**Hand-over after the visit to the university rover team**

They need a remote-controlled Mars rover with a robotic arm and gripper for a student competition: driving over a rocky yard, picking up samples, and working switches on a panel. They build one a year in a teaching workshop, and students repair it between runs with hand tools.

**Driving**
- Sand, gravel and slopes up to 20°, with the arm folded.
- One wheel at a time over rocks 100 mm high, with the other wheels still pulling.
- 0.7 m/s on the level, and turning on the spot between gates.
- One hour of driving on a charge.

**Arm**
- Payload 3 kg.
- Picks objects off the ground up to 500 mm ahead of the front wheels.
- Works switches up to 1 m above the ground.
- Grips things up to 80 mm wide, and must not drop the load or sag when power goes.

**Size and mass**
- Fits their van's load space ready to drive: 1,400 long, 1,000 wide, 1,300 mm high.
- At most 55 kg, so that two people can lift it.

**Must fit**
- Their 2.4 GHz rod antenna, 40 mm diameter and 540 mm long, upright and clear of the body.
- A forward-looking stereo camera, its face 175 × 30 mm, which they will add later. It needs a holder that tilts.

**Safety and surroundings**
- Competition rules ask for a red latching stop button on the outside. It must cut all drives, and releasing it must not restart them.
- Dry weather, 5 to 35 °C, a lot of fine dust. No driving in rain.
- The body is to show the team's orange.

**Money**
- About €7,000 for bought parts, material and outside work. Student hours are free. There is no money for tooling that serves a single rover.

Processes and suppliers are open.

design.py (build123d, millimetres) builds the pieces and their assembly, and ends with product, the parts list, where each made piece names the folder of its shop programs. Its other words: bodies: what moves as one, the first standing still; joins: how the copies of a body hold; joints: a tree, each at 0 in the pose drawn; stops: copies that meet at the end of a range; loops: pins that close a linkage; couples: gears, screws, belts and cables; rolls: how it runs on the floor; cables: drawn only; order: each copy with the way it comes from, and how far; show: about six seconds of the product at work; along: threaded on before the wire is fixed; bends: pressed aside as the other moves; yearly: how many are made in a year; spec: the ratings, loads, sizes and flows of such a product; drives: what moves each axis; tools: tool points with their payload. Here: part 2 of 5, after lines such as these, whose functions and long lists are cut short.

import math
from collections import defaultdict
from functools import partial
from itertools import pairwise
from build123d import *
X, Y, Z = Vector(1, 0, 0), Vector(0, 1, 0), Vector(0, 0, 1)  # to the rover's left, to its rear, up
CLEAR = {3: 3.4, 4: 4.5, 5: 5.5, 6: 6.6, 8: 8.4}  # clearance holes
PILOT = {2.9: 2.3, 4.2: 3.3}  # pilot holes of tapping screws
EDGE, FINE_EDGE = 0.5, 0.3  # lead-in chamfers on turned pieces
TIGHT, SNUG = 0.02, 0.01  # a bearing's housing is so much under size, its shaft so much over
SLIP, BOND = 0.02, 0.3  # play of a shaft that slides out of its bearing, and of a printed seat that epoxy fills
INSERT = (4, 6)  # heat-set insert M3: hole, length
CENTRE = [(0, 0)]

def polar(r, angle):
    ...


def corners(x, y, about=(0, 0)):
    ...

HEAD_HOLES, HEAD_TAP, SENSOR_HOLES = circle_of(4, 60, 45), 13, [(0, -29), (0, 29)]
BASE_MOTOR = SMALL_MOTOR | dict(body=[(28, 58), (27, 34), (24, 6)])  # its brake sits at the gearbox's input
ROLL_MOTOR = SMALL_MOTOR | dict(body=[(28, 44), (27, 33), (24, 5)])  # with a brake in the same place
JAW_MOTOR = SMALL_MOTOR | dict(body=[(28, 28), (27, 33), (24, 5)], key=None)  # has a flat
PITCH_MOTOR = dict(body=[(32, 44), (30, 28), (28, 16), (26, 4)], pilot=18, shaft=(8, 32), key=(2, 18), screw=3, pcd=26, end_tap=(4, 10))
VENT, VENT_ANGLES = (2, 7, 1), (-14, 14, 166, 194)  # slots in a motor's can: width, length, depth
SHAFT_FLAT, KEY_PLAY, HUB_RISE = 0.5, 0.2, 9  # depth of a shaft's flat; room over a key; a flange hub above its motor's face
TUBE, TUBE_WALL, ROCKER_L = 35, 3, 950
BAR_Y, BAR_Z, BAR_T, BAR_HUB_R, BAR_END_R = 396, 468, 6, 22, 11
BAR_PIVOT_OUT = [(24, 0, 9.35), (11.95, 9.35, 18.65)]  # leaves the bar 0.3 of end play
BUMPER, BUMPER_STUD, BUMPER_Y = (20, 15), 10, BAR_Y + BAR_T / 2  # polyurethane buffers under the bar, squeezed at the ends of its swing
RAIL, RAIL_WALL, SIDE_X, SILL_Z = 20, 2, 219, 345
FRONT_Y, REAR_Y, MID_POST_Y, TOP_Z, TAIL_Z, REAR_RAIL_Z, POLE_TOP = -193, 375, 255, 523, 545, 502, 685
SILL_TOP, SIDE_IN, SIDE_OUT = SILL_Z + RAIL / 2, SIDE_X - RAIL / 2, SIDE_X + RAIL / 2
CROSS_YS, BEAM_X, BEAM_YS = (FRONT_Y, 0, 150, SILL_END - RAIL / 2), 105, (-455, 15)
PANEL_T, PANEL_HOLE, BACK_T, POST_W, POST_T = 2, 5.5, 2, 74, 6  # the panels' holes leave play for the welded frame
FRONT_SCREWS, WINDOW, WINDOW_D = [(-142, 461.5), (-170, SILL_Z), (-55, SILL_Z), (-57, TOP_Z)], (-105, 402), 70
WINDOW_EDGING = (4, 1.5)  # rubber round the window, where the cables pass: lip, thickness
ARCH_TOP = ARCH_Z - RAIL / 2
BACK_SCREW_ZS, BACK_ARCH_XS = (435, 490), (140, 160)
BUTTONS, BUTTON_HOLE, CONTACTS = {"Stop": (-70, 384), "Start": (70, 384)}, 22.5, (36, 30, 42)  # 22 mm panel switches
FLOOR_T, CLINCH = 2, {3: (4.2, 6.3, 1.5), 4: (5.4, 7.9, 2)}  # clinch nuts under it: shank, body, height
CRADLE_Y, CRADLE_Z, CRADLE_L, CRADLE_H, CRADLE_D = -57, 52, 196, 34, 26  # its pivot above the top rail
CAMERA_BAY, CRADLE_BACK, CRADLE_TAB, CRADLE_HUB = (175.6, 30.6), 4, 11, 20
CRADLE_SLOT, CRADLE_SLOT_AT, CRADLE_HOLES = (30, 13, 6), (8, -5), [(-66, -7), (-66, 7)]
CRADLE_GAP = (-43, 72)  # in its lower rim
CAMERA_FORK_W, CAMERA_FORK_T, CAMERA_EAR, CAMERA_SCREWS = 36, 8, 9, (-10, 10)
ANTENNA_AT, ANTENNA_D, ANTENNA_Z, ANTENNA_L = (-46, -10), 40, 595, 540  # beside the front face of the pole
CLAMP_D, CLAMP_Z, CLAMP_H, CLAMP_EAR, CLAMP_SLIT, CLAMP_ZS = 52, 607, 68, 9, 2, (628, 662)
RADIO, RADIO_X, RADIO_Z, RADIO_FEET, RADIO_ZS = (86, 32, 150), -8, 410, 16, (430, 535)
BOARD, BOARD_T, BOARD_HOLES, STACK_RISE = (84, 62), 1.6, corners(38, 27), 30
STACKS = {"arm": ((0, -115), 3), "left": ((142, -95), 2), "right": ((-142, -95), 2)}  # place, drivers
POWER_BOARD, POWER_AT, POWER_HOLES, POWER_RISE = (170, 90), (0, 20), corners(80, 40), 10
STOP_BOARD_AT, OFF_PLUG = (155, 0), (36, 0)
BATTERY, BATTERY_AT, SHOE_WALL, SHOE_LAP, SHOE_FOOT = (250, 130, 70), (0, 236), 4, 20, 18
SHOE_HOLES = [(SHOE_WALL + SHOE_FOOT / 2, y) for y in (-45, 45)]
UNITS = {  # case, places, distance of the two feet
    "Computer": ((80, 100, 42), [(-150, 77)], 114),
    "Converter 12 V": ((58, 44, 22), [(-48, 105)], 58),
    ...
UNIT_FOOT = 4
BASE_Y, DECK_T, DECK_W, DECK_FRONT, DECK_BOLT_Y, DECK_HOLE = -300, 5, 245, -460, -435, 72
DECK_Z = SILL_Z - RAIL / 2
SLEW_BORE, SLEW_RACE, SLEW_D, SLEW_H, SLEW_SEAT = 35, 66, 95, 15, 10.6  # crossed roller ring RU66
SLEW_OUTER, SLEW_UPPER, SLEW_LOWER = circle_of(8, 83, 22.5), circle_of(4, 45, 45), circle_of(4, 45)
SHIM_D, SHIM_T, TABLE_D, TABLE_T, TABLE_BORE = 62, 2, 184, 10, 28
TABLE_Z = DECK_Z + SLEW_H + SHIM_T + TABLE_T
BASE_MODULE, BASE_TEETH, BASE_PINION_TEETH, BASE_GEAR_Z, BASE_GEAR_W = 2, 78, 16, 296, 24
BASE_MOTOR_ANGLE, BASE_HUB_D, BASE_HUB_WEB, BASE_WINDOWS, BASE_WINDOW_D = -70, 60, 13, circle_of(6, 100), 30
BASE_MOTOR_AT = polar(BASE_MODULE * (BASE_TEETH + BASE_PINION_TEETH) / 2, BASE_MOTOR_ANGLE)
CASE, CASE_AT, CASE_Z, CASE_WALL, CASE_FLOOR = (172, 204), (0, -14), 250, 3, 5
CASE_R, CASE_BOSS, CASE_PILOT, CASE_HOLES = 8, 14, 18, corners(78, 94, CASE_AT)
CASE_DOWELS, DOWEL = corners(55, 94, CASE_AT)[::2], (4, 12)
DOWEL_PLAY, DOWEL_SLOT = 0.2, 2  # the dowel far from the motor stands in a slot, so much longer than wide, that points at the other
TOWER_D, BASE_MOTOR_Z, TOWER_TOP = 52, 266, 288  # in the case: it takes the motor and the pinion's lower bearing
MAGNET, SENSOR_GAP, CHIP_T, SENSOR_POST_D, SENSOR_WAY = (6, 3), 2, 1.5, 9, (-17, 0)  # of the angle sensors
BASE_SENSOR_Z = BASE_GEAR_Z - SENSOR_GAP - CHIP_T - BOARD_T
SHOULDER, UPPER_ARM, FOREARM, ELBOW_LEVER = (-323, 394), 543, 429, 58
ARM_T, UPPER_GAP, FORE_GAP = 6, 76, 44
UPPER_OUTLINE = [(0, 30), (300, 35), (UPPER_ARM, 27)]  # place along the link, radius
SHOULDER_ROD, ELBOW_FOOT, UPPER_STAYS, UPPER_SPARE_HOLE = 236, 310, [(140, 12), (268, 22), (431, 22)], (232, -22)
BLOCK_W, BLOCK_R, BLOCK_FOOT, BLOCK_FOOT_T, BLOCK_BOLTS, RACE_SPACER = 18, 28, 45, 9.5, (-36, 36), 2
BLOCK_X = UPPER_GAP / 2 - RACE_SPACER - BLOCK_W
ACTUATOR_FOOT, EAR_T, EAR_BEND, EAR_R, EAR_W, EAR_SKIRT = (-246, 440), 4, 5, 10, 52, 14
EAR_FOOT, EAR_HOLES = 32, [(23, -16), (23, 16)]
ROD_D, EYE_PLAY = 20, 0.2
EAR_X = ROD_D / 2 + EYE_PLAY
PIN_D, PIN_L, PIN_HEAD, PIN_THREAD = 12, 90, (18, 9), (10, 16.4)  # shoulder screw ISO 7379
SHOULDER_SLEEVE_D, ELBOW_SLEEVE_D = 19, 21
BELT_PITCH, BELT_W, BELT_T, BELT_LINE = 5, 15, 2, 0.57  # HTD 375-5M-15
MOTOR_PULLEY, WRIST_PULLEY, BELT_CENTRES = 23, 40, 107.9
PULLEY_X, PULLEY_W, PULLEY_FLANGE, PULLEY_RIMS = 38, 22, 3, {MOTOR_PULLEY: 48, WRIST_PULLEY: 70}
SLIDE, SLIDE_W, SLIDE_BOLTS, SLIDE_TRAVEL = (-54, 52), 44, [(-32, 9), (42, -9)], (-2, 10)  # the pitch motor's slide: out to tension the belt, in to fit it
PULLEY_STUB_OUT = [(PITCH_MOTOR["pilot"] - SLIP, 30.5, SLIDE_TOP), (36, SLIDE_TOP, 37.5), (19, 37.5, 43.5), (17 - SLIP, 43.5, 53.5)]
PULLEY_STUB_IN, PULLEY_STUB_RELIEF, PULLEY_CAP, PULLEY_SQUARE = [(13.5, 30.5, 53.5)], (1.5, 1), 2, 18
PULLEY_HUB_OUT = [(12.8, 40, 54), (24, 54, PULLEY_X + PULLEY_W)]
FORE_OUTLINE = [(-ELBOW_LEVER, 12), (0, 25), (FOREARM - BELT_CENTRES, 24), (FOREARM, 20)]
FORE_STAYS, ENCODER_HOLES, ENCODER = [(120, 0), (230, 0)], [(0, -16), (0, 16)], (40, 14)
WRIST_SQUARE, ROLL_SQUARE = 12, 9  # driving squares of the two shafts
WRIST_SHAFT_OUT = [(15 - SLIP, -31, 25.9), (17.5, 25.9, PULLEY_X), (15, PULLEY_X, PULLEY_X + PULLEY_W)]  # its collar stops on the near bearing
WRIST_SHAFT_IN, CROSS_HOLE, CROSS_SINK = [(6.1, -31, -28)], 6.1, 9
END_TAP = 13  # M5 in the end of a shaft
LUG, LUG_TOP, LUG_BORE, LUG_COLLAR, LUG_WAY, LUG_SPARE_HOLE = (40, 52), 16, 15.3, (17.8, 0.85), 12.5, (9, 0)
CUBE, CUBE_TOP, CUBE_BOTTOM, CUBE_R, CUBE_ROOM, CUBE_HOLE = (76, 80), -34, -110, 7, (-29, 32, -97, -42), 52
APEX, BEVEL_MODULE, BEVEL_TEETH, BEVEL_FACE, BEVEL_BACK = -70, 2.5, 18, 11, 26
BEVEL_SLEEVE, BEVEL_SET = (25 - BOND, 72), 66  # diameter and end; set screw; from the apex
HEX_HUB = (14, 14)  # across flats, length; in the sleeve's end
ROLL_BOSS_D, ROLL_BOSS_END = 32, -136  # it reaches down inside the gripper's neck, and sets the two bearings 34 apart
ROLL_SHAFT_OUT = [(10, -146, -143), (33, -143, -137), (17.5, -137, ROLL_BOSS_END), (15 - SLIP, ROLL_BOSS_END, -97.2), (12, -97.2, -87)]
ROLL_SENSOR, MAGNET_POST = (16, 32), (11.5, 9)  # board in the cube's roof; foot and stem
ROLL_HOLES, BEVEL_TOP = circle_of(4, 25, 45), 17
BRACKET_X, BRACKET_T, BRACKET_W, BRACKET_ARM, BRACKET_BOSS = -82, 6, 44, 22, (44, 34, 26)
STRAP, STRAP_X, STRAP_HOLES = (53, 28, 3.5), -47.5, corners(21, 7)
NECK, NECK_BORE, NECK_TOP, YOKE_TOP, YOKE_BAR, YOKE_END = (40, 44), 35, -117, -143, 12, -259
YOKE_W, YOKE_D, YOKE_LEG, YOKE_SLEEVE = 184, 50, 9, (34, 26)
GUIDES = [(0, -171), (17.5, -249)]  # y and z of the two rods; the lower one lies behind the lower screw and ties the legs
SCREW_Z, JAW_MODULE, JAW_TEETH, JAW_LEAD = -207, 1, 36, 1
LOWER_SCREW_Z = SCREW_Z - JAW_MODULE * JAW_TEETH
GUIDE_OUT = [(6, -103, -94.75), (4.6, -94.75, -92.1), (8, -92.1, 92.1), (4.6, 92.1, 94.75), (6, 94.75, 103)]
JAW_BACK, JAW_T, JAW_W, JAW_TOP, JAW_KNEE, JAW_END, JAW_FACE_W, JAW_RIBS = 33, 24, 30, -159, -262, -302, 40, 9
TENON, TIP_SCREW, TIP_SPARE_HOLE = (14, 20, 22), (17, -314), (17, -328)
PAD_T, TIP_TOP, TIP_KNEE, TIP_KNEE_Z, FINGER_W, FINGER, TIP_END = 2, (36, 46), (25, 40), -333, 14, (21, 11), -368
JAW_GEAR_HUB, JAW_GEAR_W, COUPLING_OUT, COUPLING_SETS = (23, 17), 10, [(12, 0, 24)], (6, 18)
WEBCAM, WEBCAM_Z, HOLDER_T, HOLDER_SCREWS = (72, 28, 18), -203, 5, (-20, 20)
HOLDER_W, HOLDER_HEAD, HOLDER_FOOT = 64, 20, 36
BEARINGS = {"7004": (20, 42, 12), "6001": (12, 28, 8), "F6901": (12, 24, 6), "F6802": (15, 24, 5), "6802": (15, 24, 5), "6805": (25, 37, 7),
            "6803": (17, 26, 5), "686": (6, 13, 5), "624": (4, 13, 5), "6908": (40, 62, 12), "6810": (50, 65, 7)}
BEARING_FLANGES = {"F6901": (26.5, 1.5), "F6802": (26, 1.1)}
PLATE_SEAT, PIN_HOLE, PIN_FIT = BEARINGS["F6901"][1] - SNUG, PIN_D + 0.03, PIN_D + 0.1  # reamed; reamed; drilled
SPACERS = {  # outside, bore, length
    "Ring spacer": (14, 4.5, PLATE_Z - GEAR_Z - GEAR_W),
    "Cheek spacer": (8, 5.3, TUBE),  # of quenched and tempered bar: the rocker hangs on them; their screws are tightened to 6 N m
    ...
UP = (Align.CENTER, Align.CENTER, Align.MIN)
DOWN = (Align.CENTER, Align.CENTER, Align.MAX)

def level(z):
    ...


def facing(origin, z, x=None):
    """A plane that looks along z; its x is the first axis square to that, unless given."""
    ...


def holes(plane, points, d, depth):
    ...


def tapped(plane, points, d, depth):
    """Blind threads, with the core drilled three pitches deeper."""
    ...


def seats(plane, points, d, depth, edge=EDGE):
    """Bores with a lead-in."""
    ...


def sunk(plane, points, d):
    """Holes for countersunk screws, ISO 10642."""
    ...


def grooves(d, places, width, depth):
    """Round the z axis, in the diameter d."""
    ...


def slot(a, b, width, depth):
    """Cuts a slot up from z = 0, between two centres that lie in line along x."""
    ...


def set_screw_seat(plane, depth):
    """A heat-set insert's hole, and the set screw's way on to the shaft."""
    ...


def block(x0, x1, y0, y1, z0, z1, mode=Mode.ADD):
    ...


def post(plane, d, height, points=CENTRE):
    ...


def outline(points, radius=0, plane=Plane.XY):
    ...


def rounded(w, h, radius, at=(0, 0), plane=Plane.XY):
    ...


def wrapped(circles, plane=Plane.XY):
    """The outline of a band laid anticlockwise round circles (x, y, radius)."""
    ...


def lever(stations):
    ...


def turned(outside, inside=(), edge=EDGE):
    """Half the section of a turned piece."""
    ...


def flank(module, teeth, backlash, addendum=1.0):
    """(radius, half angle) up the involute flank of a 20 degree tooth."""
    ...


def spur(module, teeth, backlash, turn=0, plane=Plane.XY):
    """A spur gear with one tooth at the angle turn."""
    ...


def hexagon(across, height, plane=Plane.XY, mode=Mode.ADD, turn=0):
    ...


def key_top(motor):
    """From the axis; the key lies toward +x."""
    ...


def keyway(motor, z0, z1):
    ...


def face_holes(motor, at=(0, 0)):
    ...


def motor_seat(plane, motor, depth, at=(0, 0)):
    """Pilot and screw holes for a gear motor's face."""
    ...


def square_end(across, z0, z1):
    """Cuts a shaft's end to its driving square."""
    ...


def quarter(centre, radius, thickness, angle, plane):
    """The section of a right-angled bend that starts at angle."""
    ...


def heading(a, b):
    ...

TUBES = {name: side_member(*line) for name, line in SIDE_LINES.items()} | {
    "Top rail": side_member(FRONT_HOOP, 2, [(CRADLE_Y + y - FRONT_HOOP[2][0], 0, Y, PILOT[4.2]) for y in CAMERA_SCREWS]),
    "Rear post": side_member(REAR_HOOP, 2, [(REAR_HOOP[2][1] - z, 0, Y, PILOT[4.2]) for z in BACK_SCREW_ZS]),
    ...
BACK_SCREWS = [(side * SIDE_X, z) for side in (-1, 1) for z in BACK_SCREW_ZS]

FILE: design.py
def make_back_panel():
    side = [(BACK_ARCH_XS[0], SILL_TOP + 1), (BACK_ARCH_XS[1], ARCH_TOP), (SIDE_OUT, ARCH_TOP), (SIDE_OUT, REAR_RAIL_Z + RAIL / 2)]
    with BuildPart() as part:
        extrude(outline(side + [(-x, z) for x, z in side[::-1]], 3), BACK_T, dir=Z)
        holes(level(BACK_T), BACK_SCREWS + [(0, RADIO_ZS[0])], CLEAR[4], BACK_T)
        holes(level(BACK_T), [(0, BAR_Z)], BAR_PIVOT_OUT[0][0] + 1, BACK_T)
        holes(level(BACK_T), list(BUTTONS.values()), BUTTON_HOLE, BACK_T)
    return part.part


def shifted(points, by):
    return [(x + by[0], y + by[1]) for x, y in points]


def unit_feet(name):
    _, places, span = UNITS[name]
    return [(x, y + way * span / 2) for x, y in places for way in (-1, 1)]


FLOOR_BOLTS = [(side * BEAM_X, y) for side in (-1, 1) for y in CROSS_YS]
SHOE_SCREWS = [(BATTERY_AT[0] + side * (BATTERY[0] / 2 + x), BATTERY_AT[1] + y) for side in (-1, 1) for x, y in SHOE_HOLES]
FLOOR_NUTS = {3: [p for at, _ in STACKS.values() for p in shifted(BOARD_HOLES, at)] + shifted(POWER_HOLES, POWER_AT) + shifted(BOARD_HOLES, STOP_BOARD_AT),
              4: SHOE_SCREWS + [p for name in UNITS for p in unit_feet(name)]}


def make_floor():
    with BuildPart() as part:
        extrude(rounded(2 * SIDE_IN - 8, CROSS_YS[-1] - FRONT_Y + RAIL, 4, (0, (CROSS_YS[-1] + FRONT_Y) / 2)), FLOOR_T)
        holes(level(FLOOR_T), FLOOR_BOLTS, CLEAR[6], FLOOR_T)
        for d, points in FLOOR_NUTS.items():
            holes(level(FLOOR_T), points, CLINCH[d][0], FLOOR_T)
    return part.part


def make_battery_shoe():
    """Closed at one end: the two shoes hold opposite corners of the battery."""
    _, w, h = BATTERY
    with BuildPart() as part:
        block(-SHOE_LAP, SHOE_WALL, -w / 2 - SHOE_WALL, w / 2, 0, h + SHOE_WALL)
        fillet(part.edges().filter_by(Axis.Y).group_by(Axis.Z)[-1].sort_by(Axis.X)[-1], SHOE_WALL)
        block(-SHOE_LAP, 0, -w / 2 - 0.1, w / 2, 0, h, mode=Mode.SUBTRACT)
        block(SHOE_WALL, SHOE_WALL + SHOE_FOOT, -w / 2 - SHOE_WALL, w / 2, 0, UNIT_FOOT)
        holes(level(UNIT_FOOT), SHOE_HOLES, CLEAR[4], UNIT_FOOT)
    return part.part


def make_camera_fork():
    half = CRADLE_L / 2
    with BuildPart() as part:
        block(-half - CAMERA_EAR, half + CAMERA_EAR, -CAMERA_FORK_W / 2, CAMERA_FORK_W / 2, 0, CRADLE_Z + CAMERA_FORK_W / 2)
        fillet(part.edges().filter_by(Axis.Y).group_by(Axis.Z)[0], 7)
        extrude(rounded(CRADLE_L, 2 * CRADLE_Z, 3, (0, CRADLE_Z + CAMERA_FORK_T), Plane.XZ), CAMERA_FORK_W, both=True, mode=Mode.SUBTRACT)
        fillet(part.edges().filter_by(Axis.X).group_by(Axis.Z)[-1], CAMERA_FORK_W / 2 - 2)
        holes(facing((half + CAMERA_EAR, 0, CRADLE_Z), X), CENTRE, CLEAR[4], 2 * (half + CAMERA_EAR))
        holes(level(CAMERA_FORK_T), [(0, y) for y in CAMERA_SCREWS], CLEAR[4], CAMERA_FORK_T)
    return part.part


def make_camera_cradle():
    """Takes a stereo camera of 175 x 30; z runs from its back to its open front."""
    half = CRADLE_L / 2
    with BuildPart() as part:
        with BuildSketch():
            SlotOverall(CRADLE_L - 10, CRADLE_H + 1)
            Rectangle(CRADLE_L, CRADLE_HUB)
            with Locations((half, 0)):
                Rectangle(CRADLE_TAB, CRADLE_Z - CAMERA_FORK_T - 4, align=Align.MAX)
        extrude(amount=CRADLE_D)
        with BuildSketch(level(CRADLE_BACK)):
            SlotOverall(*CAMERA_BAY)
        extrude(amount=CRADLE_D, mode=Mode.SUBTRACT)
        extrude(rounded(*CRADLE_SLOT, CRADLE_SLOT_AT), CRADLE_BACK, mode=Mode.SUBTRACT)  # cable way
        block(*CRADLE_GAP, -CRADLE_H, -CAMERA_BAY[1] / 2, 0, CRADLE_D, mode=Mode.SUBTRACT)
        holes(level(CRADLE_BACK), CRADLE_HOLES, CLEAR[3], CRADLE_BACK)
        for way in (X, -X):
            holes(facing(way * half + Z * CRADLE_D / 2, way), CENTRE, PILOT[4.2], 12)
    return part.part


def make_antenna_clamp():
    """A slit collar; the origin lies on the front face of the pole."""
    x, y = ANTENNA_AT
    with BuildPart() as part:
        post(level(0), CLAMP_D, CLAMP_H, [ANTENNA_AT])
        block(x, RAIL / 2, -2 * CLAMP_EAR - CLAMP_SLIT, 0, 0, CLAMP_H)
        seats(level(CLAMP_H), [ANTENNA_AT], ANTENNA_D, CLAMP_H)
        block(x, RAIL, y - CLAMP_SLIT / 2, y + CLAMP_SLIT / 2, 0, CLAMP_H, mode=Mode.SUBTRACT)
        holes(facing((0, 0, 0), Y, Z), [(z - CLAMP_Z, 0) for z in CLAMP_ZS], CLEAR[4], RAIL)
    return part.part


def bare_board(size, points):
    with BuildPart() as part:
        extrude(rounded(*size, 3), BOARD_T)
        holes(level(BOARD_T), points, 3.2, BOARD_T)
    return part.part


def make_power_board():
    return bare_board(POWER_BOARD, POWER_HOLES)


def make_node_board():
    return bare_board(BOARD, BOARD_HOLES)


def make_stop_board():
    return bare_board(BOARD, BOARD_HOLES)


# ---------------------------------------------------------------- arm base; x and y from the base axis
DECK_BOLTS = [(side * BEAM_X, y - BASE_Y) for side in (-1, 1) for y in (DECK_BOLT_Y, *CROSS_YS[:2])]


def make_deck():
    front, back, notch = DECK_FRONT - BASE_Y, BEAM_YS[1] - BASE_Y, FRONT_Y + RAIL / 2 - BASE_Y
    half, inner = DECK_W / 2, BEAM_X - TUBE / 2
    with BuildPart() as part:
        extrude(outline([(-half, front), (half, front), (half, back), (inner, back), (inner, notch), (-inner, notch), (-inner, back), (-half, back)], 4), DECK_T, dir=Z)
        Hole(DECK_HOLE / 2)
        holes(level(DECK_T), DECK_BOLTS, CLEAR[6], DECK_T)
        holes(level(DECK_T), CASE_HOLES, CLEAR[4], DECK_T)
        holes(level(DECK_T), SLEW_OUTER, 4, DECK_T)
        seats(level(DECK_T), CASE_DOWELS, DOWEL[0] - TIGHT, DECK_T)
        seats(facing((*BASE_MOTOR_AT, 0), -Z), CENTRE, PLATE_SEAT, DECK_T)
    return part.part


SENSOR_POSTS = [(y, x) for x, y in SENSOR_HOLES]


def make_gear_case():
    height, face, top, sensor = (z - CASE_Z for z in (DECK_Z - DECK_T, BASE_MOTOR_Z, TOWER_TOP, BASE_SENSOR_Z))
    _, d, width = BEARINGS["6805"]
    (far, near), bore, depth = CASE_DOWELS, DOWEL[0] + DOWEL_PLAY, DOWEL[1] - DECK_T + 1
    with BuildPart() as part:
        extrude(rounded(*CASE, CASE_R, CASE_AT), height)
        extrude(rounded(CASE[0] - 2 * CASE_WALL, CASE[1] - 2 * CASE_WALL, CASE_R - CASE_WALL, CASE_AT, level(CASE_FLOOR)), height, mode=Mode.SUBTRACT)
        post(level(0), CASE_BOSS, height, CASE_HOLES + CASE_DOWELS)
        holes(level(height), CASE_HOLES, PILOT[4.2], CASE_PILOT)
        seats(level(height), [near], bore, depth)
        with BuildSketch(level(height)) as way, Locations(far):
            SlotCenterToCenter(DOWEL_SLOT, bore, rotation=heading(near, far))
        extrude(way.sketch, -depth, mode=Mode.SUBTRACT)
        chamfer([e for e in part.edges().group_by(Axis.Z)[-1] if (e.center() - Vector(*far, height)).length < bore], EDGE)
        post(level(0), TOWER_D, top, [BASE_MOTOR_AT])
        seats(facing((*BASE_MOTOR_AT, 0), -Z), CENTRE, BASE_MOTOR["body"][0][0] + 0.5, face)
        motor_seat(level(face + CASE_FLOOR), BASE_MOTOR, CASE_FLOOR, BASE_MOTOR_AT)
        holes(level(top), [BASE_MOTOR_AT], d - 4, top - face - CASE_FLOOR)
        seats(level(top), [BASE_MOTOR_AT], d + BOND, width)
        post(level(0), SENSOR_POST_D, sensor, SENSOR_POSTS)
        holes(level(sensor), SENSOR_POSTS, PILOT[2.9], 10)
        holes(level(CASE_FLOOR), [SENSOR_WAY], 9, CASE_FLOOR)
    return part.part


def make_base_gear():
    height = DECK_Z - BASE_GEAR_Z
    with BuildPart() as part:
        extrude(spur(BASE_MODULE, BASE_TEETH, 0.4, BASE_MOTOR_ANGLE + 180 / BASE_TEETH), BASE_GEAR_W, dir=Z)
        post(level(0), BASE_HUB_D, height)
        post(level(height), SLEW_BORE - 0.3, 4)
        holes(level(height + 4), CENTRE, TABLE_BORE, height - 4)
        holes(level(MAGNET[1]), CENTRE, MAGNET[0] + BOND, MAGNET[1])
        holes(level(BASE_GEAR_W), BASE_WINDOWS, BASE_WINDOW_D, BASE_GEAR_W)
        holes(level(height), SLEW_LOWER, CLEAR[4], height)
        holes(level(height - BASE_HUB_WEB), SLEW_LOWER, 8, height - BASE_HUB_WEB)
    return part.part


PINION_FOOT, PINION_NECK = TOWER_TOP - HEX_HUB[1] + 1, DECK_Z - DECK_T - BEARING_FLANGES["F6802"][1]


def make_base_pinion():
    """Runs in a bearing on each side of its teeth, and takes only torque from the motor; z is the rover's."""
    (foot, *_), (neck, _, width) = BEARINGS["6805"], BEARINGS["F6802"]
    steps = [(foot - BOND, PINION_FOOT, TOWER_TOP), (26.5, TOWER_TOP, BASE_GEAR_Z + BASE_GEAR_W), (17.5, BASE_GEAR_Z + BASE_GEAR_W, PINION_NECK), (neck - BOND, PINION_NECK, PINION_NECK + width)]
    with BuildPart() as part:
        revolve(turned(steps, edge=FINE_EDGE), Axis.Z)
        extrude(spur(BASE_MODULE, BASE_PINION_TEETH, 0.4, plane=level(BASE_GEAR_Z)), BASE_GEAR_W, dir=Z)
        hexagon(HEX_HUB[0] + BOND, HEX_HUB[1], level(PINION_FOOT), Mode.SUBTRACT, 30)
    return part.part


def make_table_shim():
    with BuildPart() as part:
        Cylinder(SHIM_D / 2, SHIM_T, align=UP)
        Hole(TABLE_BORE / 2)
        holes(level(SHIM_T), SLEW_UPPER, CLEAR[4], SHIM_T)
    return part.part


BLOCK_SCREWS = [(side * (BLOCK_X + BLOCK_W / 2), SHOULDER[0] - BASE_Y + y) for side in (-1, 1) for y in BLOCK_BOLTS]
EAR_SCREWS = [(side * (EAR_X + x), ACTUATOR_FOOT[0] - BASE_Y + y) for side in (-1, 1) for x, y in EAR_HOLES]


def make_turntable():
    with BuildPart() as part:
        Cylinder(TABLE_D / 2, TABLE_T, align=UP)
        Hole(TABLE_BORE / 2)
        sunk(level(TABLE_T), SLEW_UPPER, 4)
        holes(level(TABLE_T), BLOCK_SCREWS + EAR_SCREWS, 5, TABLE_T)
    return part.part


def make_pillow_block():
    """About the shoulder axis, y up, z outward."""
    floor = TABLE_Z - SHOULDER[1]
    _, d, width = BEARINGS["6001"]
    with BuildPart() as part:
        with BuildSketch():
            Circle(BLOCK_R)
            Rectangle(2 * BLOCK_R, -floor, align=(Align.CENTER, Align.MAX))
            with Locations((0, floor)):
                Rectangle(2 * BLOCK_FOOT, BLOCK_FOOT_T, align=(Align.CENTER, Align.MIN))
        extrude(amount=BLOCK_W)
        fillet(part.edges().filter_by(Axis.Z).group_by(Axis.Y)[1], 2.5)
        Hole(d / 2 - 3)
        seats(level(BLOCK_W), CENTRE, d + BOND, width)
        holes(facing((0, floor + BLOCK_FOOT_T, BLOCK_W / 2), Y), [(x, 0) for x in BLOCK_BOLTS], CLEAR[5], BLOCK_FOOT_T)
    return part.part


EAR_BENT = EAR_T + EAR_BEND
EAR_RISE = ACTUATOR_FOOT[1] - TABLE_Z - EAR_BENT


def ear_foot():
    with BuildSketch() as sketch:
        with Locations((EAR_BENT, 0)):
            Rectangle(EAR_FOOT - EAR_BENT, EAR_W, align=(Align.MIN, Align.CENTER))
        fillet(sketch.vertices().group_by(Axis.X)[-1], 5)
        with Locations(*EAR_HOLES):
            Circle(CLEAR[5] / 2, mode=Mode.SUBTRACT)
    return sketch.sketch


def ear_blade():
    """y up from the end of the bend."""
    with BuildSketch() as sketch:
        add(wrapped([(0, EAR_RISE, EAR_R), (-EAR_W / 2, EAR_SKIRT, 0), (-EAR_W / 2, 0, 0), (EAR_W / 2, 0, 0), (EAR_W / 2, EAR_SKIRT, 0)]))
        with Locations((0, EAR_RISE)):
            Circle(CLEAR[8] / 2, mode=Mode.SUBTRACT)
    return sketch.sketch


def make_actuator_bracket():
    with BuildPart() as part:
        extrude(ear_foot(), EAR_T)
        extrude(quarter((EAR_BENT, EAR_BENT), EAR_BEND, EAR_T, 180, Plane.XZ), EAR_W / 2, both=True)
        extrude(Plane.YZ.shift_origin((0, 0, EAR_BENT)) * ear_blade(), EAR_T, dir=X)
    return part.part


# ---------------------------------------------------------------- upper arm and forearm; x along the link
UPPER_PINS = [(x, 0) for x in (0, SHOULDER_ROD, ELBOW_FOOT, UPPER_ARM)]


def make_upper_arm_plate():
    with BuildPart() as part:
        extrude(lever(UPPER_OUTLINE), ARM_T, dir=Z)
        seats(level(ARM_T), UPPER_PINS, PIN_HOLE, ARM_T)
        holes(level(ARM_T), UPPER_STAYS + [UPPER_SPARE_HOLE], CLEAR[5], ARM_T)
    return part.part


PITCH_MOTOR_AT = (FOREARM - BELT_CENTRES, 0)


def forearm_blank(out):
    """The elbow's bearing goes in from the face that looks the way out, the wrist's from the other."""
    extrude(lever(FORE_OUTLINE), ARM_T, dir=Z)
    for x, way in ((0, out), (FOREARM, -out)):
        seats(facing(Vector(x, 0, ARM_T / 2) + way * ARM_T / 2, way), CENTRE, PLATE_SEAT, ARM_T)
    holes(level(ARM_T), [(-ELBOW_LEVER, 0)], 8.2, ARM_T)
    holes(level(ARM_T), FORE_STAYS, CLEAR[5], ARM_T)
    slot(*shifted([(x, 0) for x in SLIDE_TRAVEL], PITCH_MOTOR_AT), PITCH_MOTOR["body"][0][0] + 1, ARM_T)


def make_forearm_motor_plate():
    with BuildPart() as part:
        forearm_blank(Z)
        holes(level(ARM_T), shifted(SLIDE_BOLTS, PITCH_MOTOR_AT), CLEAR[6], ARM_T)
    return part.part


def make_forearm_encoder_plate():
    with BuildPart() as part:
        forearm_blank(-Z)
        holes(level(ARM_T), shifted(ENCODER_HOLES, (FOREARM, 0)), 3, ARM_T)
    return part.part


JACK_AT, SLIDE_BORE = (SLIDE[0], SLIDE_BOLTS[0][1], ARM_T / 2), PITCH_MOTOR["pilot"] + 0.03
JACK_L = 20  # a set screw, threaded from end to end, so that it follows the slide through its whole travel


def make_motor_slide():
    """About the motor's axis. A jack screw in its rear edge bears on the rear bolt."""
    with BuildPart() as part:
        extrude(rounded(SLIDE[1] - SLIDE[0], SLIDE_W, 6, (sum(SLIDE) / 2, 0)), ARM_T)
        seats(level(ARM_T), CENTRE, SLIDE_BORE, ARM_T)
        holes(level(ARM_T), face_holes(PITCH_MOTOR), CLEAR[3], ARM_T)
        for x, y in SLIDE_BOLTS:
            slot(*[(x - travel, y) for travel in SLIDE_TRAVEL], CLEAR[6], ARM_T)
        holes(facing(JACK_AT, -X), CENTRE, 3, SLIDE_BOLTS[0][0] - SLIDE[0])
    return part.part


def make_pulley_stub():
    with BuildPart() as part:
        revolve(turned(PULLEY_STUB_OUT, PULLEY_STUB_IN, FINE_EDGE), Axis.Z)
        sunk(level(PULLEY_STUB_OUT[1][2]), face_holes(PITCH_MOTOR), 3)
        grooves(PULLEY_STUB_OUT[2][0], [PULLEY_STUB_OUT[2][1]], *PULLEY_STUB_RELIEF)
    return part.part


PULLEY_HUB_IN = [(PITCH_MOTOR["shaft"][0] + 0.02, PULLEY_HUB_OUT[0][1], PULLEY_HUB_OUT[1][2])]


def make_pulley_hub():
    with BuildPart() as part:
        revolve(turned(PULLEY_HUB_OUT, PULLEY_HUB_IN, FINE_EDGE), Axis.Z)
        square_end(PULLEY_SQUARE, *PULLEY_HUB_OUT[1][1:])
        keyway(PITCH_MOTOR, *PULLEY_HUB_IN[0][1:])
    return part.part


def pivot_sleeve(d, core):
    """Covers a core tube, and ends short of the bearings."""
    outside, _, length = SPACERS[core]
    with BuildPart() as part:
        Cylinder(d / 2, length - 2)
        Hole((outside + BOND) / 2)
    return part.part


def make_shoulder_sleeve():
    return pivot_sleeve(SHOULDER_SLEEVE_D, "Shoulder core")


def make_elbow_sleeve():
    return pivot_sleeve(ELBOW_SLEEVE_D, "Elbow core")


def pulley_radius(teeth):
    return teeth * BELT_PITCH / math.tau - BELT_LINE


def pulley_blank(teeth):
    r = pulley_radius(teeth)
    post(level(0), 2 * r, PULLEY_W)
    with Locations(level(PULLEY_W / 2)), PolarLocations(r - 0.55, teeth):
        Cylinder(1.6, PULLEY_W - 2 * PULLEY_FLANGE, mode=Mode.SUBTRACT)
    for z in (0, PULLEY_W - PULLEY_FLANGE):
        post(level(z), PULLEY_RIMS[teeth], PULLEY_FLANGE)


def make_motor_pulley():
    d, seat, hub = BEARINGS["6803"][1], PULLEY_STUB_OUT[-1][2] - PULLEY_X, PULLEY_HUB_OUT[1][1] - PULLEY_X
    with BuildPart() as part:
        pulley_blank(MOTOR_PULLEY)
        post(level(PULLEY_W), PULLEY_RIMS[MOTOR_PULLEY], PULLEY_CAP)
        seats(facing((0, 0, 0), -Z), CENTRE, d + BOND, seat)
        holes(level(hub), CENTRE, d - 3, hub)
        extrude(rounded(PULLEY_SQUARE + BOND, PULLEY_SQUARE + BOND, 1), PULLEY_W, mode=Mode.SUBTRACT)
        Hole(6.5)
    return part.part


def make_wrist_pulley():
    with BuildPart() as part:
        pulley_blank(WRIST_PULLEY)
        Box(WRIST_SQUARE + 0.1, WRIST_SQUARE + 0.1, 2 * PULLEY_W, mode=Mode.SUBTRACT)
    return part.part


def make_wrist_shaft():
    d, top = WRIST_SHAFT_OUT[0][0], WRIST_SHAFT_OUT[-1][2]
    with BuildPart() as part:
        revolve(turned(WRIST_SHAFT_OUT, WRIST_SHAFT_IN), Axis.Z)
        square_end(WRIST_SQUARE, PULLEY_X, top)
        tapped(level(top), CENTRE, 5, END_TAP)
        with Locations(facing((d / 2, 0, 0), X)):
            CounterSinkHole(CROSS_HOLE / 2, CROSS_SINK / 2, counter_sink_angle=90)  # the bolt finds it, and turns the shaft home
    return part.part


# ---------------------------------------------------------------- wrist
STRAP_SCREWS = shifted(STRAP_HOLES, (STRAP_X, 0))


def make_wrist_body():
    (x0, x1, floor, roof), collar = CUBE_ROOM, LUG[0] / 2 + LUG_COLLAR[1]
    (_, roll_d, roll_w), (_, side_d, side_w) = BEARINGS["6802"], BEARINGS["6805"]
    with BuildPart() as part:
        extrude(rounded(CUBE[0], CUBE_TOP - CUBE_BOTTOM, CUBE_R, (0, (CUBE_TOP + CUBE_BOTTOM) / 2), Plane.XZ), CUBE[1] / 2, both=True)
        block(-LUG[0] / 2, LUG[0] / 2, -LUG[1] / 2, LUG[1] / 2, CUBE_TOP, LUG_TOP)
        fillet(part.edges().filter_by(Axis.X).group_by(Axis.Z)[-1], 8)
        with Locations(facing((0, 0, 0), X), facing((0, 0, 0), -X)), Locations((0, 0, LUG[0] / 2)):
            Cone(LUG_COLLAR[0] / 2 + EDGE, LUG_COLLAR[0] / 2 - FINE_EDGE, LUG_COLLAR[1], align=UP)
        post(level(ROLL_BOSS_END), ROLL_BOSS_D, CUBE_BOTTOM - ROLL_BOSS_END)
        extrude(rounded(x1 - x0, roof - floor, 3, ((x0 + x1) / 2, (floor + roof) / 2), Plane.XZ), CUBE[1], both=True, mode=Mode.SUBTRACT)
        holes(facing((CUBE[0] / 2, 0, APEX), X), CENTRE, CUBE_HOLE, CUBE[0] / 2 - x1 + 3)
        seats(facing((x0, 0, APEX), X), CENTRE, side_d + BOND, side_w)
        holes(facing((x0, 0, APEX), X), CENTRE, side_d - 4, CUBE[0])
        holes(level(floor), CENTRE, roll_d - 3, floor - ROLL_BOSS_END)
        for z, way in ((floor, Z), (ROLL_BOSS_END, -Z)):
            seats(facing((0, 0, z), way), CENTRE, roll_d + BOND, roll_w)
        holes(facing((collar, 0, 0), X), CENTRE, LUG_BORE, 2 * collar)
        holes(facing((0, LUG[1] / 2, 0), Y), CENTRE, CROSS_HOLE, LUG[1])
        holes(facing((0, -LUG[1] / 2, 0), -Y), [LUG_SPARE_HOLE], 3, 6)
        holes(level(LUG_TOP), CENTRE, LUG_WAY, LUG_TOP - roof)  # way for the bevel gear's screw and the magnet's post
        extrude(rounded(ROLL_SENSOR[0] + BOND, ROLL_SENSOR[1] + BOND, 2, plane=level(roof)), BOARD_T, mode=Mode.SUBTRACT)
        for z, way in ((CUBE_TOP, Z), (CUBE_BOTTOM, -Z)):
            holes(facing((0, 0, z), way), [p for p in STRAP_SCREWS if p[0] > STRAP_X], PILOT[2.9], 8)
    return part.part


def bevel_blank():
    """A straight mitre gear; its apex is the origin and its back lies toward -z."""
    cone = BEVEL_MODULE * BEVEL_TEETH / math.sqrt(2)
    root, side = flank(BEVEL_MODULE, BEVEL_TEETH * math.sqrt(2), 0.5, 0.9)
    out, rise = Vector(1, 0, -1).normalized(), Vector(1, 0, 1).normalized()
    side = [(root - 0.6, side[0][1])] + side
    points = [polar(r, -h) for r, h in side] + [polar(r, h) for r, h in side[::-1]]
    toe = 1 - BEVEL_FACE / cone
    ends = [Face(Wire.make_polygon([(out * cone + rise * (u - cone) + Y * v) * f for u, v in points])) for f in (1, toe)]
    heel = out * cone + rise * (root - cone)
    body = [(0, -BEVEL_BACK), (heel.X - 2, -BEVEL_BACK), (heel.X, heel.Z - 0.4), (heel.X, heel.Z),
            (heel.X * toe, heel.Z * toe), (heel.X * toe - 1, -BEVEL_TOP), (0, -BEVEL_TOP)]
    revolve(outline(body, plane=Plane.XZ), Axis.Z)
    with PolarLocations(0, BEVEL_TEETH):
        add(Solid.make_loft([end.outer_wire() for end in ends], ruled=True))


def make_output_bevel():
    with BuildPart() as part:
        bevel_blank()
        post(level(CUBE_ROOM[2] - APEX), ROLL_SHAFT_OUT[2][0], 2)
        Box(ROLL_SQUARE + 0.1, ROLL_SQUARE + 0.1, 4 * BEVEL_BACK, mode=Mode.SUBTRACT)
    return part.part


def make_input_bevel():
    d, end = BEVEL_SLEEVE
    with BuildPart() as part:
        bevel_blank()
        post(level(CUBE_ROOM[0]), 28, 4)
        post(level(-end), d, end + CUBE_ROOM[0])
        hexagon(HEX_HUB[0] + BOND, HEX_HUB[1], level(-end), Mode.SUBTRACT, 30)
        holes(facing((d / 2, 0, -BEVEL_SET), X), CENTRE, CLEAR[3], d / 2)
    return part.part


HEX_HUB_BORE, HEX_HUB_SET = ROLL_MOTOR["shaft"][0] + 0.02, BEVEL_SLEEVE[1] - BEVEL_SET


def make_hex_hub():
    across, length = HEX_HUB
    with BuildPart() as part:
        hexagon(across, length, turn=30)
        seats(facing((0, 0, 0), -Z), CENTRE, HEX_HUB_BORE, length)
        keyway(ROLL_MOTOR, 0, length)
        holes(facing((across / 2, 0, HEX_HUB_SET), X), CENTRE, 3, across / 2)
    return part.part


def make_roll_shaft():
    _, bottom, top = ROLL_SHAFT_OUT[1]
    with BuildPart() as part:
        revolve(turned(ROLL_SHAFT_OUT, edge=FINE_EDGE), Axis.Z)
        square_end(ROLL_SQUARE, *ROLL_SHAFT_OUT[-1][1:])
        tapped(level(ROLL_SHAFT_OUT[-1][2]), CENTRE, 5, END_TAP)
        holes(level(top), ROLL_HOLES, 4, top - bottom)
    return part.part


POST_FOOT, POST_TOP = ROLL_SHAFT_OUT[-1][2] + 1.2, CUBE_ROOM[3] - CHIP_T - SENSOR_GAP


def make_magnet_post():
    """Sits over the head of the roll shaft's screw, and holds the magnet under the sensor."""
    (foot, stem), height = MAGNET_POST, POST_TOP - POST_FOOT
    socket = (CAP_HEADS[5][0] + BOND) / 2
    with BuildPart() as part:
        revolve(outline([(0, 6 + socket), (socket, 5), (socket, 0), (foot / 2, 0), (foot / 2, 6), (stem / 2, 8), (stem / 2, height), (0, height)], plane=Plane.XZ), Axis.Z)
        holes(level(height), CENTRE, MAGNET[0] + BOND, MAGNET[1])
    return part.part


def make_roll_bracket():
    height, middle = CUBE_TOP - CUBE_BOTTOM, (CUBE_TOP + CUBE_BOTTOM) / 2
    root, tip, length = BRACKET_BOSS
    seat = facing((BRACKET_X, 0, APEX), -X)
    with BuildPart() as part:
        block(BRACKET_X, BRACKET_X + BRACKET_ARM, -BRACKET_W / 2, BRACKET_W / 2, CUBE_BOTTOM, CUBE_TOP)
        fillet(part.edges().filter_by(Axis.Y).group_by(Axis.X)[0], 7)
        extrude(rounded(40, height - 16, 3, (BRACKET_X + BRACKET_T + 20, middle), Plane.XZ), BRACKET_W, both=True, mode=Mode.SUBTRACT)
        with Locations(seat):
            Cone(root / 2 - 1, tip / 2, length, align=UP)
        seats(seat.offset(length), CENTRE, ROLL_MOTOR["body"][0][0] + 0.5, length)
        motor_seat(seat, ROLL_MOTOR, BRACKET_T)
        for z, way in ((CUBE_TOP, Z), (CUBE_BOTTOM, -Z)):
            holes(facing((0, 0, z), way), [p for p in STRAP_SCREWS if p[0] < STRAP_X], PILOT[2.9], 8)
    return part.part


def make_bracket_strap():
    with BuildPart() as part:
        extrude(rounded(*STRAP[:2], 3), STRAP[2])
        holes(level(STRAP[2]), STRAP_HOLES, 3.2, STRAP[2])
    return part.part


# ---------------------------------------------------------------- gripper
YOKE_IN, NECK_SEAT = YOKE_W / 2 - YOKE_LEG, YOKE_TOP - YOKE_BAR + 2
SCREW_SEATS = [(1, SCREW_Z), (1, LOWER_SCREW_Z), (-1, LOWER_SCREW_Z)]
MOTOR_SINK = 3.5

def make_gripper_frame():
    half = YOKE_W / 2
    _, d, width = BEARINGS["686"]
    seat = facing((-half, 0, SCREW_Z), -X)
    with BuildPart() as part:
        block(-half, half, -YOKE_D / 2, YOKE_D / 2, YOKE_END, YOKE_TOP)
        extrude(rounded(2 * YOKE_IN, 240, 2, (0, YOKE_TOP - YOKE_BAR - 120), Plane.XZ), YOKE_D, both=True, mode=Mode.SUBTRACT)
        fillet(part.edges().filter_by(Axis.X).group_by(Axis.Z)[0], 12)
        extrude(rounded(*NECK, 2, plane=level(YOKE_TOP)), NECK_TOP - YOKE_TOP)
        fillet(part.edges().filter_by(Axis.Y).filter_by_position(Axis.Z, YOKE_TOP - 0.1, YOKE_TOP + 0.1).filter_by_position(Axis.X, -NECK[0], NECK[0]), 2.5)
        seats(level(NECK_TOP), CENTRE, NECK_BORE, NECK_TOP - YOKE_TOP)
        seats(level(YOKE_TOP), CENTRE, ROLL_SHAFT_OUT[0][0] + 0.2, 4)
        holes(level(YOKE_TOP), ROLL_HOLES, CLEAR[4], YOKE_BAR)
        holes(level(NECK_SEAT), ROLL_HOLES, 8, YOKE_BAR)
        post(seat, *YOKE_SLEEVE)
        seats(seat.offset(YOKE_SLEEVE[1]), CENTRE, JAW_MOTOR["body"][0][0] + 0.5, YOKE_SLEEVE[1])
        motor_seat(seat, JAW_MOTOR, YOKE_LEG)
        holes(seat.offset(MOTOR_SINK - YOKE_LEG), CENTRE, JAW_MOTOR["pcd"] + 7, MOTOR_SINK)
        seats(facing((half, 0, 0), X), GUIDES, GUIDE_OUT[2][0] + 0.1, YOKE_W, FINE_EDGE)
        for side, z in SCREW_SEATS:
            seats(facing((side * YOKE_IN, 0, z), -X * side), CENTRE, d + BOND, width)
            holes(facing((side * half, 0, z), X * side), CENTRE, d - 2.5, YOKE_LEG)
        holes(facing((0, -YOKE_D / 2, YOKE_TOP - YOKE_BAR / 2), -Y), [(x, 0) for x in HOLDER_SCREWS], PILOT[2.9], 11)
    return part.part


def make_guide_rod():
    with BuildPart() as part:
        revolve(turned(GUIDE_OUT), Axis.Z)
    return part.part


NUT, NUT_SINK, BUSH = (10, 16), 5, (12, 8)  # lead screw nut, sunk to stay on the thread; two bronze bushes on each rod
GUIDE_BOSS = (18, 1)  # diameter, and its end from the gripping face


def jaw(side, nut_z, free_z):
    """x runs outward from the gripping face."""
    pitch = (JAW_KNEE - JAW_END) / JAW_RIBS
    teeth = [p for k in range(JAW_RIBS) for p in ((2, JAW_END + k * pitch), (0, JAW_END + (k + 0.4) * pitch), (0, JAW_END + (k + 0.6) * pitch))]
    back = facing((JAW_BACK, 0, 0), X, Z)
    with BuildPart() as part:
        block(JAW_BACK - JAW_T, JAW_BACK, -JAW_W / 2, JAW_W / 2, JAW_KNEE, JAW_TOP)
        extrude(outline(teeth + [(2, JAW_KNEE), (JAW_BACK, JAW_KNEE), (JAW_BACK, JAW_END)], plane=Plane.XZ), JAW_FACE_W / 2, both=True)
        block(TIP_SCREW[0] - TENON[0] / 2, TIP_SCREW[0] + TENON[0] / 2, -TENON[1] / 2, TENON[1] / 2, JAW_END - TENON[2], JAW_END)
        for y, z in GUIDES:
            inner, outer = facing((GUIDE_BOSS[1], side * y, z), -X), facing((JAW_BACK, side * y, z), X)
            post(inner.offset(GUIDE_BOSS[1] - JAW_BACK), GUIDE_BOSS[0], JAW_BACK - GUIDE_BOSS[1])
            for mouth in (inner, outer):
                seats(mouth, CENTRE, BUSH[0] + BOND, BUSH[1])
            holes(outer, CENTRE, GUIDE_OUT[2][0] + 1, JAW_BACK)
        for d, depth in ((NUT[0] + 2.5, NUT_SINK), (NUT[0] + BOND, NUT_SINK + NUT[1]), (CLEAR[6], JAW_T)):
            holes(back, [(nut_z, 0)], d, depth)
        holes(back, [(free_z, 0)], COUPLING_OUT[0][0] + 3, JAW_T)
        holes(facing((TIP_SCREW[0], TENON[1] / 2, TIP_SCREW[1]), Y), CENTRE, PILOT[4.2], TENON[1])
    return part.part


def make_left_jaw():
    return jaw(1, SCREW_Z, LOWER_SCREW_Z)


def make_right_jaw():
    return jaw(-1, LOWER_SCREW_Z, SCREW_Z)


TIP_SEAT = 20  # of its screw, from the middle


def make_fingertip():
    face = lambda back, width, z: outline([(PAD_T, -width / 2), (back, -width / 2), (back, width / 2), (PAD_T, width / 2)], plane=level(z))
    with BuildPart() as part:
        loft([face(*TIP_TOP, JAW_END), face(TIP_KNEE[0] + 3, TIP_KNEE[1], TIP_KNEE_Z)])
        loft([face(FINGER[0], FINGER_W, TIP_KNEE_Z), face(FINGER[1], FINGER_W, TIP_END)])
        block(TIP_SCREW[0] - TENON[0] / 2 - 0.15, TIP_SCREW[0] + TENON[0] / 2 + 0.15, -TENON[1] / 2 - 0.15, TENON[1] / 2 + 0.15, JAW_END - TENON[2] - 0.5, JAW_END, mode=Mode.SUBTRACT)
        for way in (Y, -Y):
            seat = facing(Vector(TIP_SCREW[0], 0, TIP_SCREW[1]) + way * TIP_SEAT, way)
            holes(seat, CENTRE, CLEAR[4], TIP_SEAT)
            holes(seat.offset(5), CENTRE, 9, 5)
            holes(facing(Vector(TIP_SPARE_HOLE[0], 0, TIP_SPARE_HOLE[1]) + way * TIP_TOP[1] / 2, way), CENTRE, 3, 8)
    return part.part


def make_finger_pad():
    top, knee, finger = TIP_TOP[1] / 2 - 2, TIP_KNEE[1] / 2 - 2, FINGER_W / 2
    side = [(finger, TIP_END), (finger, TIP_KNEE_Z), (knee, TIP_KNEE_Z), (top, JAW_END)]
    with BuildPart() as part:
        extrude(outline(side + [(-x, y) for x, y in side[::-1]], 1), PAD_T, dir=Z)
    return part.part


JAW_GEAR_SET = 9


def make_jaw_gear():
    d, length = JAW_GEAR_HUB
    with BuildPart() as part:
        with Locations(level(1)):
            Cone(4.1, 4.9, 1 + YOKE_LEG - BEARINGS["686"][2], align=DOWN)  # reaches the inner ring
        post(level(1), d, length - 1)
        extrude(spur(JAW_MODULE, JAW_TEETH, 0.25, plane=level(length)), JAW_GEAR_W, dir=Z)
        holes(level(length + JAW_GEAR_W), CENTRE, d + 2, 2)
        Hole(3.05)
        set_screw_seat(facing((d / 2 - 0.5, 0, JAW_GEAR_SET), X), d / 2 - 0.5)
    return part.part


SCREW_NOSE = 4  # of a lead screw: it is under the nut's bore, and goes through first
COUPLING_IN = [(JAW_MOTOR["shaft"][0] + 0.02, 0, 12.5), (SCREW_NOSE + 0.02, 12.5, COUPLING_OUT[0][2])]


def make_coupling():
    r = COUPLING_OUT[0][0] / 2
    with BuildPart() as part:
        revolve(turned(COUPLING_OUT, COUPLING_IN, FINE_EDGE), Axis.Z)
        holes(facing((r, 0, 0), X, Z), [(z, 0) for z in COUPLING_SETS], 3, r)
    return part.part


WEBCAM_Y = -YOKE_D / 2 - HOLDER_T - WEBCAM[1] / 2 + 1
WEBCAM_HOLES = [(x, WEBCAM_Y) for x in (-11, 11)]


def make_webcam_holder():
    front = -YOKE_D / 2
    with BuildPart() as part:
        side = [(HOLDER_FOOT / 2, WEBCAM_Z), (HOLDER_W / 2, YOKE_TOP - HOLDER_HEAD), (HOLDER_W / 2, YOKE_TOP)]
        extrude(outline(side + [(-x, z) for x, z in side[::-1]], plane=Plane.XZ.offset(-front)), HOLDER_T, dir=-Y)
        block(-HOLDER_FOOT / 2, HOLDER_FOOT / 2, front - WEBCAM[1], front, WEBCAM_Z, WEBCAM_Z + HOLDER_T)
        holes(facing((0, front - HOLDER_T, YOKE_TOP - YOKE_BAR / 2), -Y), [(x, 0) for x in HOLDER_SCREWS], 3.2, HOLDER_T)
        holes(level(WEBCAM_Z + HOLDER_T), WEBCAM_HOLES, CLEAR[3], HOLDER_T)
    return part.part


# ---------------------------------------------------------------- bought parts
CAP_HEADS = {3: (5.5, 2.5), 4: (7, 3), 5: (8.5, 4), 6: (10, 5), 8: (13, 6)}  # head, key
NUTS = {4: (7, 3.2, 5), 5: (8, 4.7, 6.2), 6: (10, 5.2, 7), 8: (13, 6.8, 9.2), 10: (16, 8.4, 11.4)}  # across flats, hexagon, height


def make_screw(standard, d, length):
    r = d / 2
    tip = [(0, -length), (0.8 * r, -length), (r, 0.12 * d - length)]
    if standard == "ISO4762":
        head = CAP_HEADS[d][0] / 2
        shape = tip + [(r, 0), (head, 0), (head, 0.9 * d), (0.9 * head, d), (0, d)]
    elif standard == "ISO7380":
        shape = tip + [(r, 0), (0.95 * d, 0), (0.95 * d, 0.08 * d), (0.86 * d, 0.22 * d), (0.4 * d, 0.55 * d), (0, 0.55 * d)]
    elif standard == "ISO10642":
        shape = tip + [(r, -0.62 * d), (1.12 * d, 0), (0, 0)]
    elif standard == "TAPPING":
        shape = [(0, -length), (0.1 * d, -length), (r, 0.8 * d - length), (r, 0), (0.95 * d, 0), (0.95 * d, 0.48 * d), (0.62 * d, 0.83 * d), (0, 0.83 * d)]
    else:
        shape = tip + [(r, 0), (0, 0)]
    with BuildPart() as part:
        revolve(outline(shape, plane=Plane.XZ), Axis.Z)
        if standard != "ROD":
            hexagon(CAP_HEADS[d][1] if standard == "ISO4762" else d / 2, -0.4 * d, level(shape[-1][1]), Mode.SUBTRACT)
    return part.part


def make_shoulder_screw():
    (head, height), (d, threaded) = PIN_HEAD, PIN_THREAD
    with BuildPart() as part:
        revolve(turned([(d, -PIN_L - threaded, -PIN_L - 2.5), (7.7, -PIN_L - 2.5, -PIN_L), (PIN_D - SLIP, -PIN_L, 0), (head, 0, height)]), Axis.Z)
        hexagon(6, -5, level(height), Mode.SUBTRACT)
    return part.part


def make_nut(d, across, body, height):
    with BuildPart() as part:
        hexagon(across, body)
        if height > body:
            post(level(body), 0.9 * across, height - body)
        Hole(d / 2)
    return part.part


def make_ring(bore, d, height):
    with BuildPart() as part:
        Cylinder(d / 2, height, align=UP)
        if bore:
            Hole(bore / 2)
    return part.part


def make_insert():
    with BuildPart() as part:
        Cylinder(INSERT[0] / 2, INSERT[1], align=DOWN)
        Hole(1.5)
    return part.part


def make_clinch_nut(d):
    shank, body, height = CLINCH[d]
    with BuildPart() as part:
        Cylinder(body / 2, height, align=UP)
        Cylinder(shank / 2, 0.9, align=DOWN)
        Hole(d / 2)
    return part.part


def make_bumper():
    d, height = BUMPER
    with BuildPart() as part:
        Cylinder(d / 2, height, align=UP)
        Cylinder(6 / 2, BUMPER_STUD, align=DOWN)
    return part.part


def make_window_edging():
    """A strip of U section, closed to a ring; the panel's edge fills its groove."""
    lip, thick = WINDOW_EDGING
    with BuildPart() as part:
        Cylinder(WINDOW_D / 2 + lip, PANEL_T + 2 * thick)
        Hole(WINDOW_D / 2 - thick)
        grooves(WINDOW_D + 2 * lip, [-PANEL_T / 2], PANEL_T, lip)
    return part.part


def make_dowel():
    with BuildPart() as part:
        revolve(turned([(DOWEL[0], 0, DOWEL[1])], edge=FINE_EDGE), Axis.Z)
    return part.part


def make_bearing_ring(size, inner):
    bore, d, width = BEARINGS[size]
    race = bore + 0.32 * (d - bore)
    outside = [(race if inner else d, 0, width)]
    if size in BEARING_FLANGES and not inner:
        rim, thick = BEARING_FLANGES[size]
        outside = [(rim, 0, thick), (d, thick, width)]
    with BuildPart() as part:
        revolve(turned(outside, [(bore if inner else race + 0.1, 0, width)], 0.3), Axis.Z)
    return part.part


def make_motor_case(motor):
    with BuildPart() as part:
        z = 0
        for d, length in motor["body"]:
            revolve(turned([(d, z - length, z)], edge=0.8), Axis.Z)
            z -= length
        post(level(0), motor["pilot"], 2)
        holes(level(2), CENTRE, motor["shaft"][0] + 0.06, 14)
        holes(level(-8.9), CENTRE, motor["shaft"][0] + 3.1, 3.1)
        holes(level(0), face_holes(motor), motor["screw"], 8)
        (_, gearbox), (d, can) = motor["body"][:2]
        with Locations((0, 0, -gearbox - VENT[1]), (0, 0, -gearbox - can + VENT[1])), Locations(*[Rot(0, 0, a) * Pos(d / 2, 0) for a in VENT_ANGLES]):
            Box(2 * VENT[2], *VENT[:2], mode=Mode.SUBTRACT)
    return part.part


def make_motor_shaft(motor):
    d, length = motor["shaft"]
    with BuildPart() as part:
        revolve(turned([(d + 3, -11.9, -9), (d, -9, length)], edge=0.4), Axis.Z)  # its planet carrier keeps it in the gearbox
        if motor["key"]:
            width, key_length = motor["key"]
            block(0, key_top(motor), -width / 2, width / 2, length - 2 - key_length, length - 2)
        else:
            block(d / 2 - SHAFT_FLAT, d, -d, d, 6, length, mode=Mode.SUBTRACT)
        if "end_tap" in motor:
            holes(level(length), CENTRE, *motor["end_tap"])
    return part.part


ROD_SHORT, TUBE_SHORT, EYE_END = 35, 25, 5  # of an actuator's closed length; metal beyond an eye


def make_actuator_case(stroke, closed, eyes):
    """From the rear eye along z; the motor lies toward +y."""
    end = closed - TUBE_SHORT
    with BuildPart() as part:
        post(level(-eyes[0] / 2 - EYE_END), ROD_D, 16 + eyes[0] / 2 + EYE_END)
        extrude(rounded(40, 76, 12, (0, 19), level(16)), 10)
        extrude(rounded(39, 75, 12, (0, 19), level(26)), 18)
        for z0, z1, grown in ((44, end - 12, 0), (end - 12, end, 1)):  # tube and end cap
            with BuildSketch(level(z0)) as tube_section:
                Rectangle(30 + grown, 34 + grown)
                chamfer(tube_section.vertices(), 6)
            extrude(amount=z1 - z0)
        post(level(44), 36, 74, [(0, 37)])
        post(facing((0, 0, 16), -Z), 5, 1.5, corners(13, 30, (0, -19)))  # screws of the gearbox's cover
        for z in (54, end - 22):
            post(facing((0, -17, z), -Y), 5.5, 1.5)  # and of the tube
        holes(level(closed), CENTRE, ROD_D + 0.1, closed - ROD_SHORT)
        holes(level(ROD_SHORT + stroke + 8), CENTRE, ROD_D + 4.1, stroke + 8)
        holes(facing((ROD_D / 2, 0, 0), X), CENTRE, eyes[0] + 0.1, ROD_D)
    return part.part


def make_actuator_rod(stroke, closed, eyes):
    back = ROD_SHORT - closed
    with BuildPart() as part:
        revolve(turned([(ROD_D + 4, back, back + 8), (ROD_D, back + 8, eyes[1] / 2 + EYE_END)]), Axis.Z)
        holes(facing((ROD_D / 2, 0, 0), X), CENTRE, eyes[1] + 0.1, ROD_D)
    return part.part


def make_slewing_outer():
    with BuildPart() as part:
        revolve(turned([(SLEW_D, 0, SLEW_H)], [(SLEW_RACE + 0.1, 0, SLEW_H)]), Axis.Z)
        holes(level(SLEW_H), SLEW_OUTER, CLEAR[4], SLEW_H)
        holes(level(SLEW_H), SLEW_OUTER, 8, SLEW_H - SLEW_SEAT)
    return part.part


def make_slewing_inner():
    with BuildPart() as part:
        revolve(turned([(SLEW_RACE, 0, SLEW_H)], [(SLEW_BORE, 0, SLEW_H)]), Axis.Z)
        holes(level(SLEW_H), SLEW_UPPER + SLEW_LOWER, 4, SLEW_H)
    return part.part
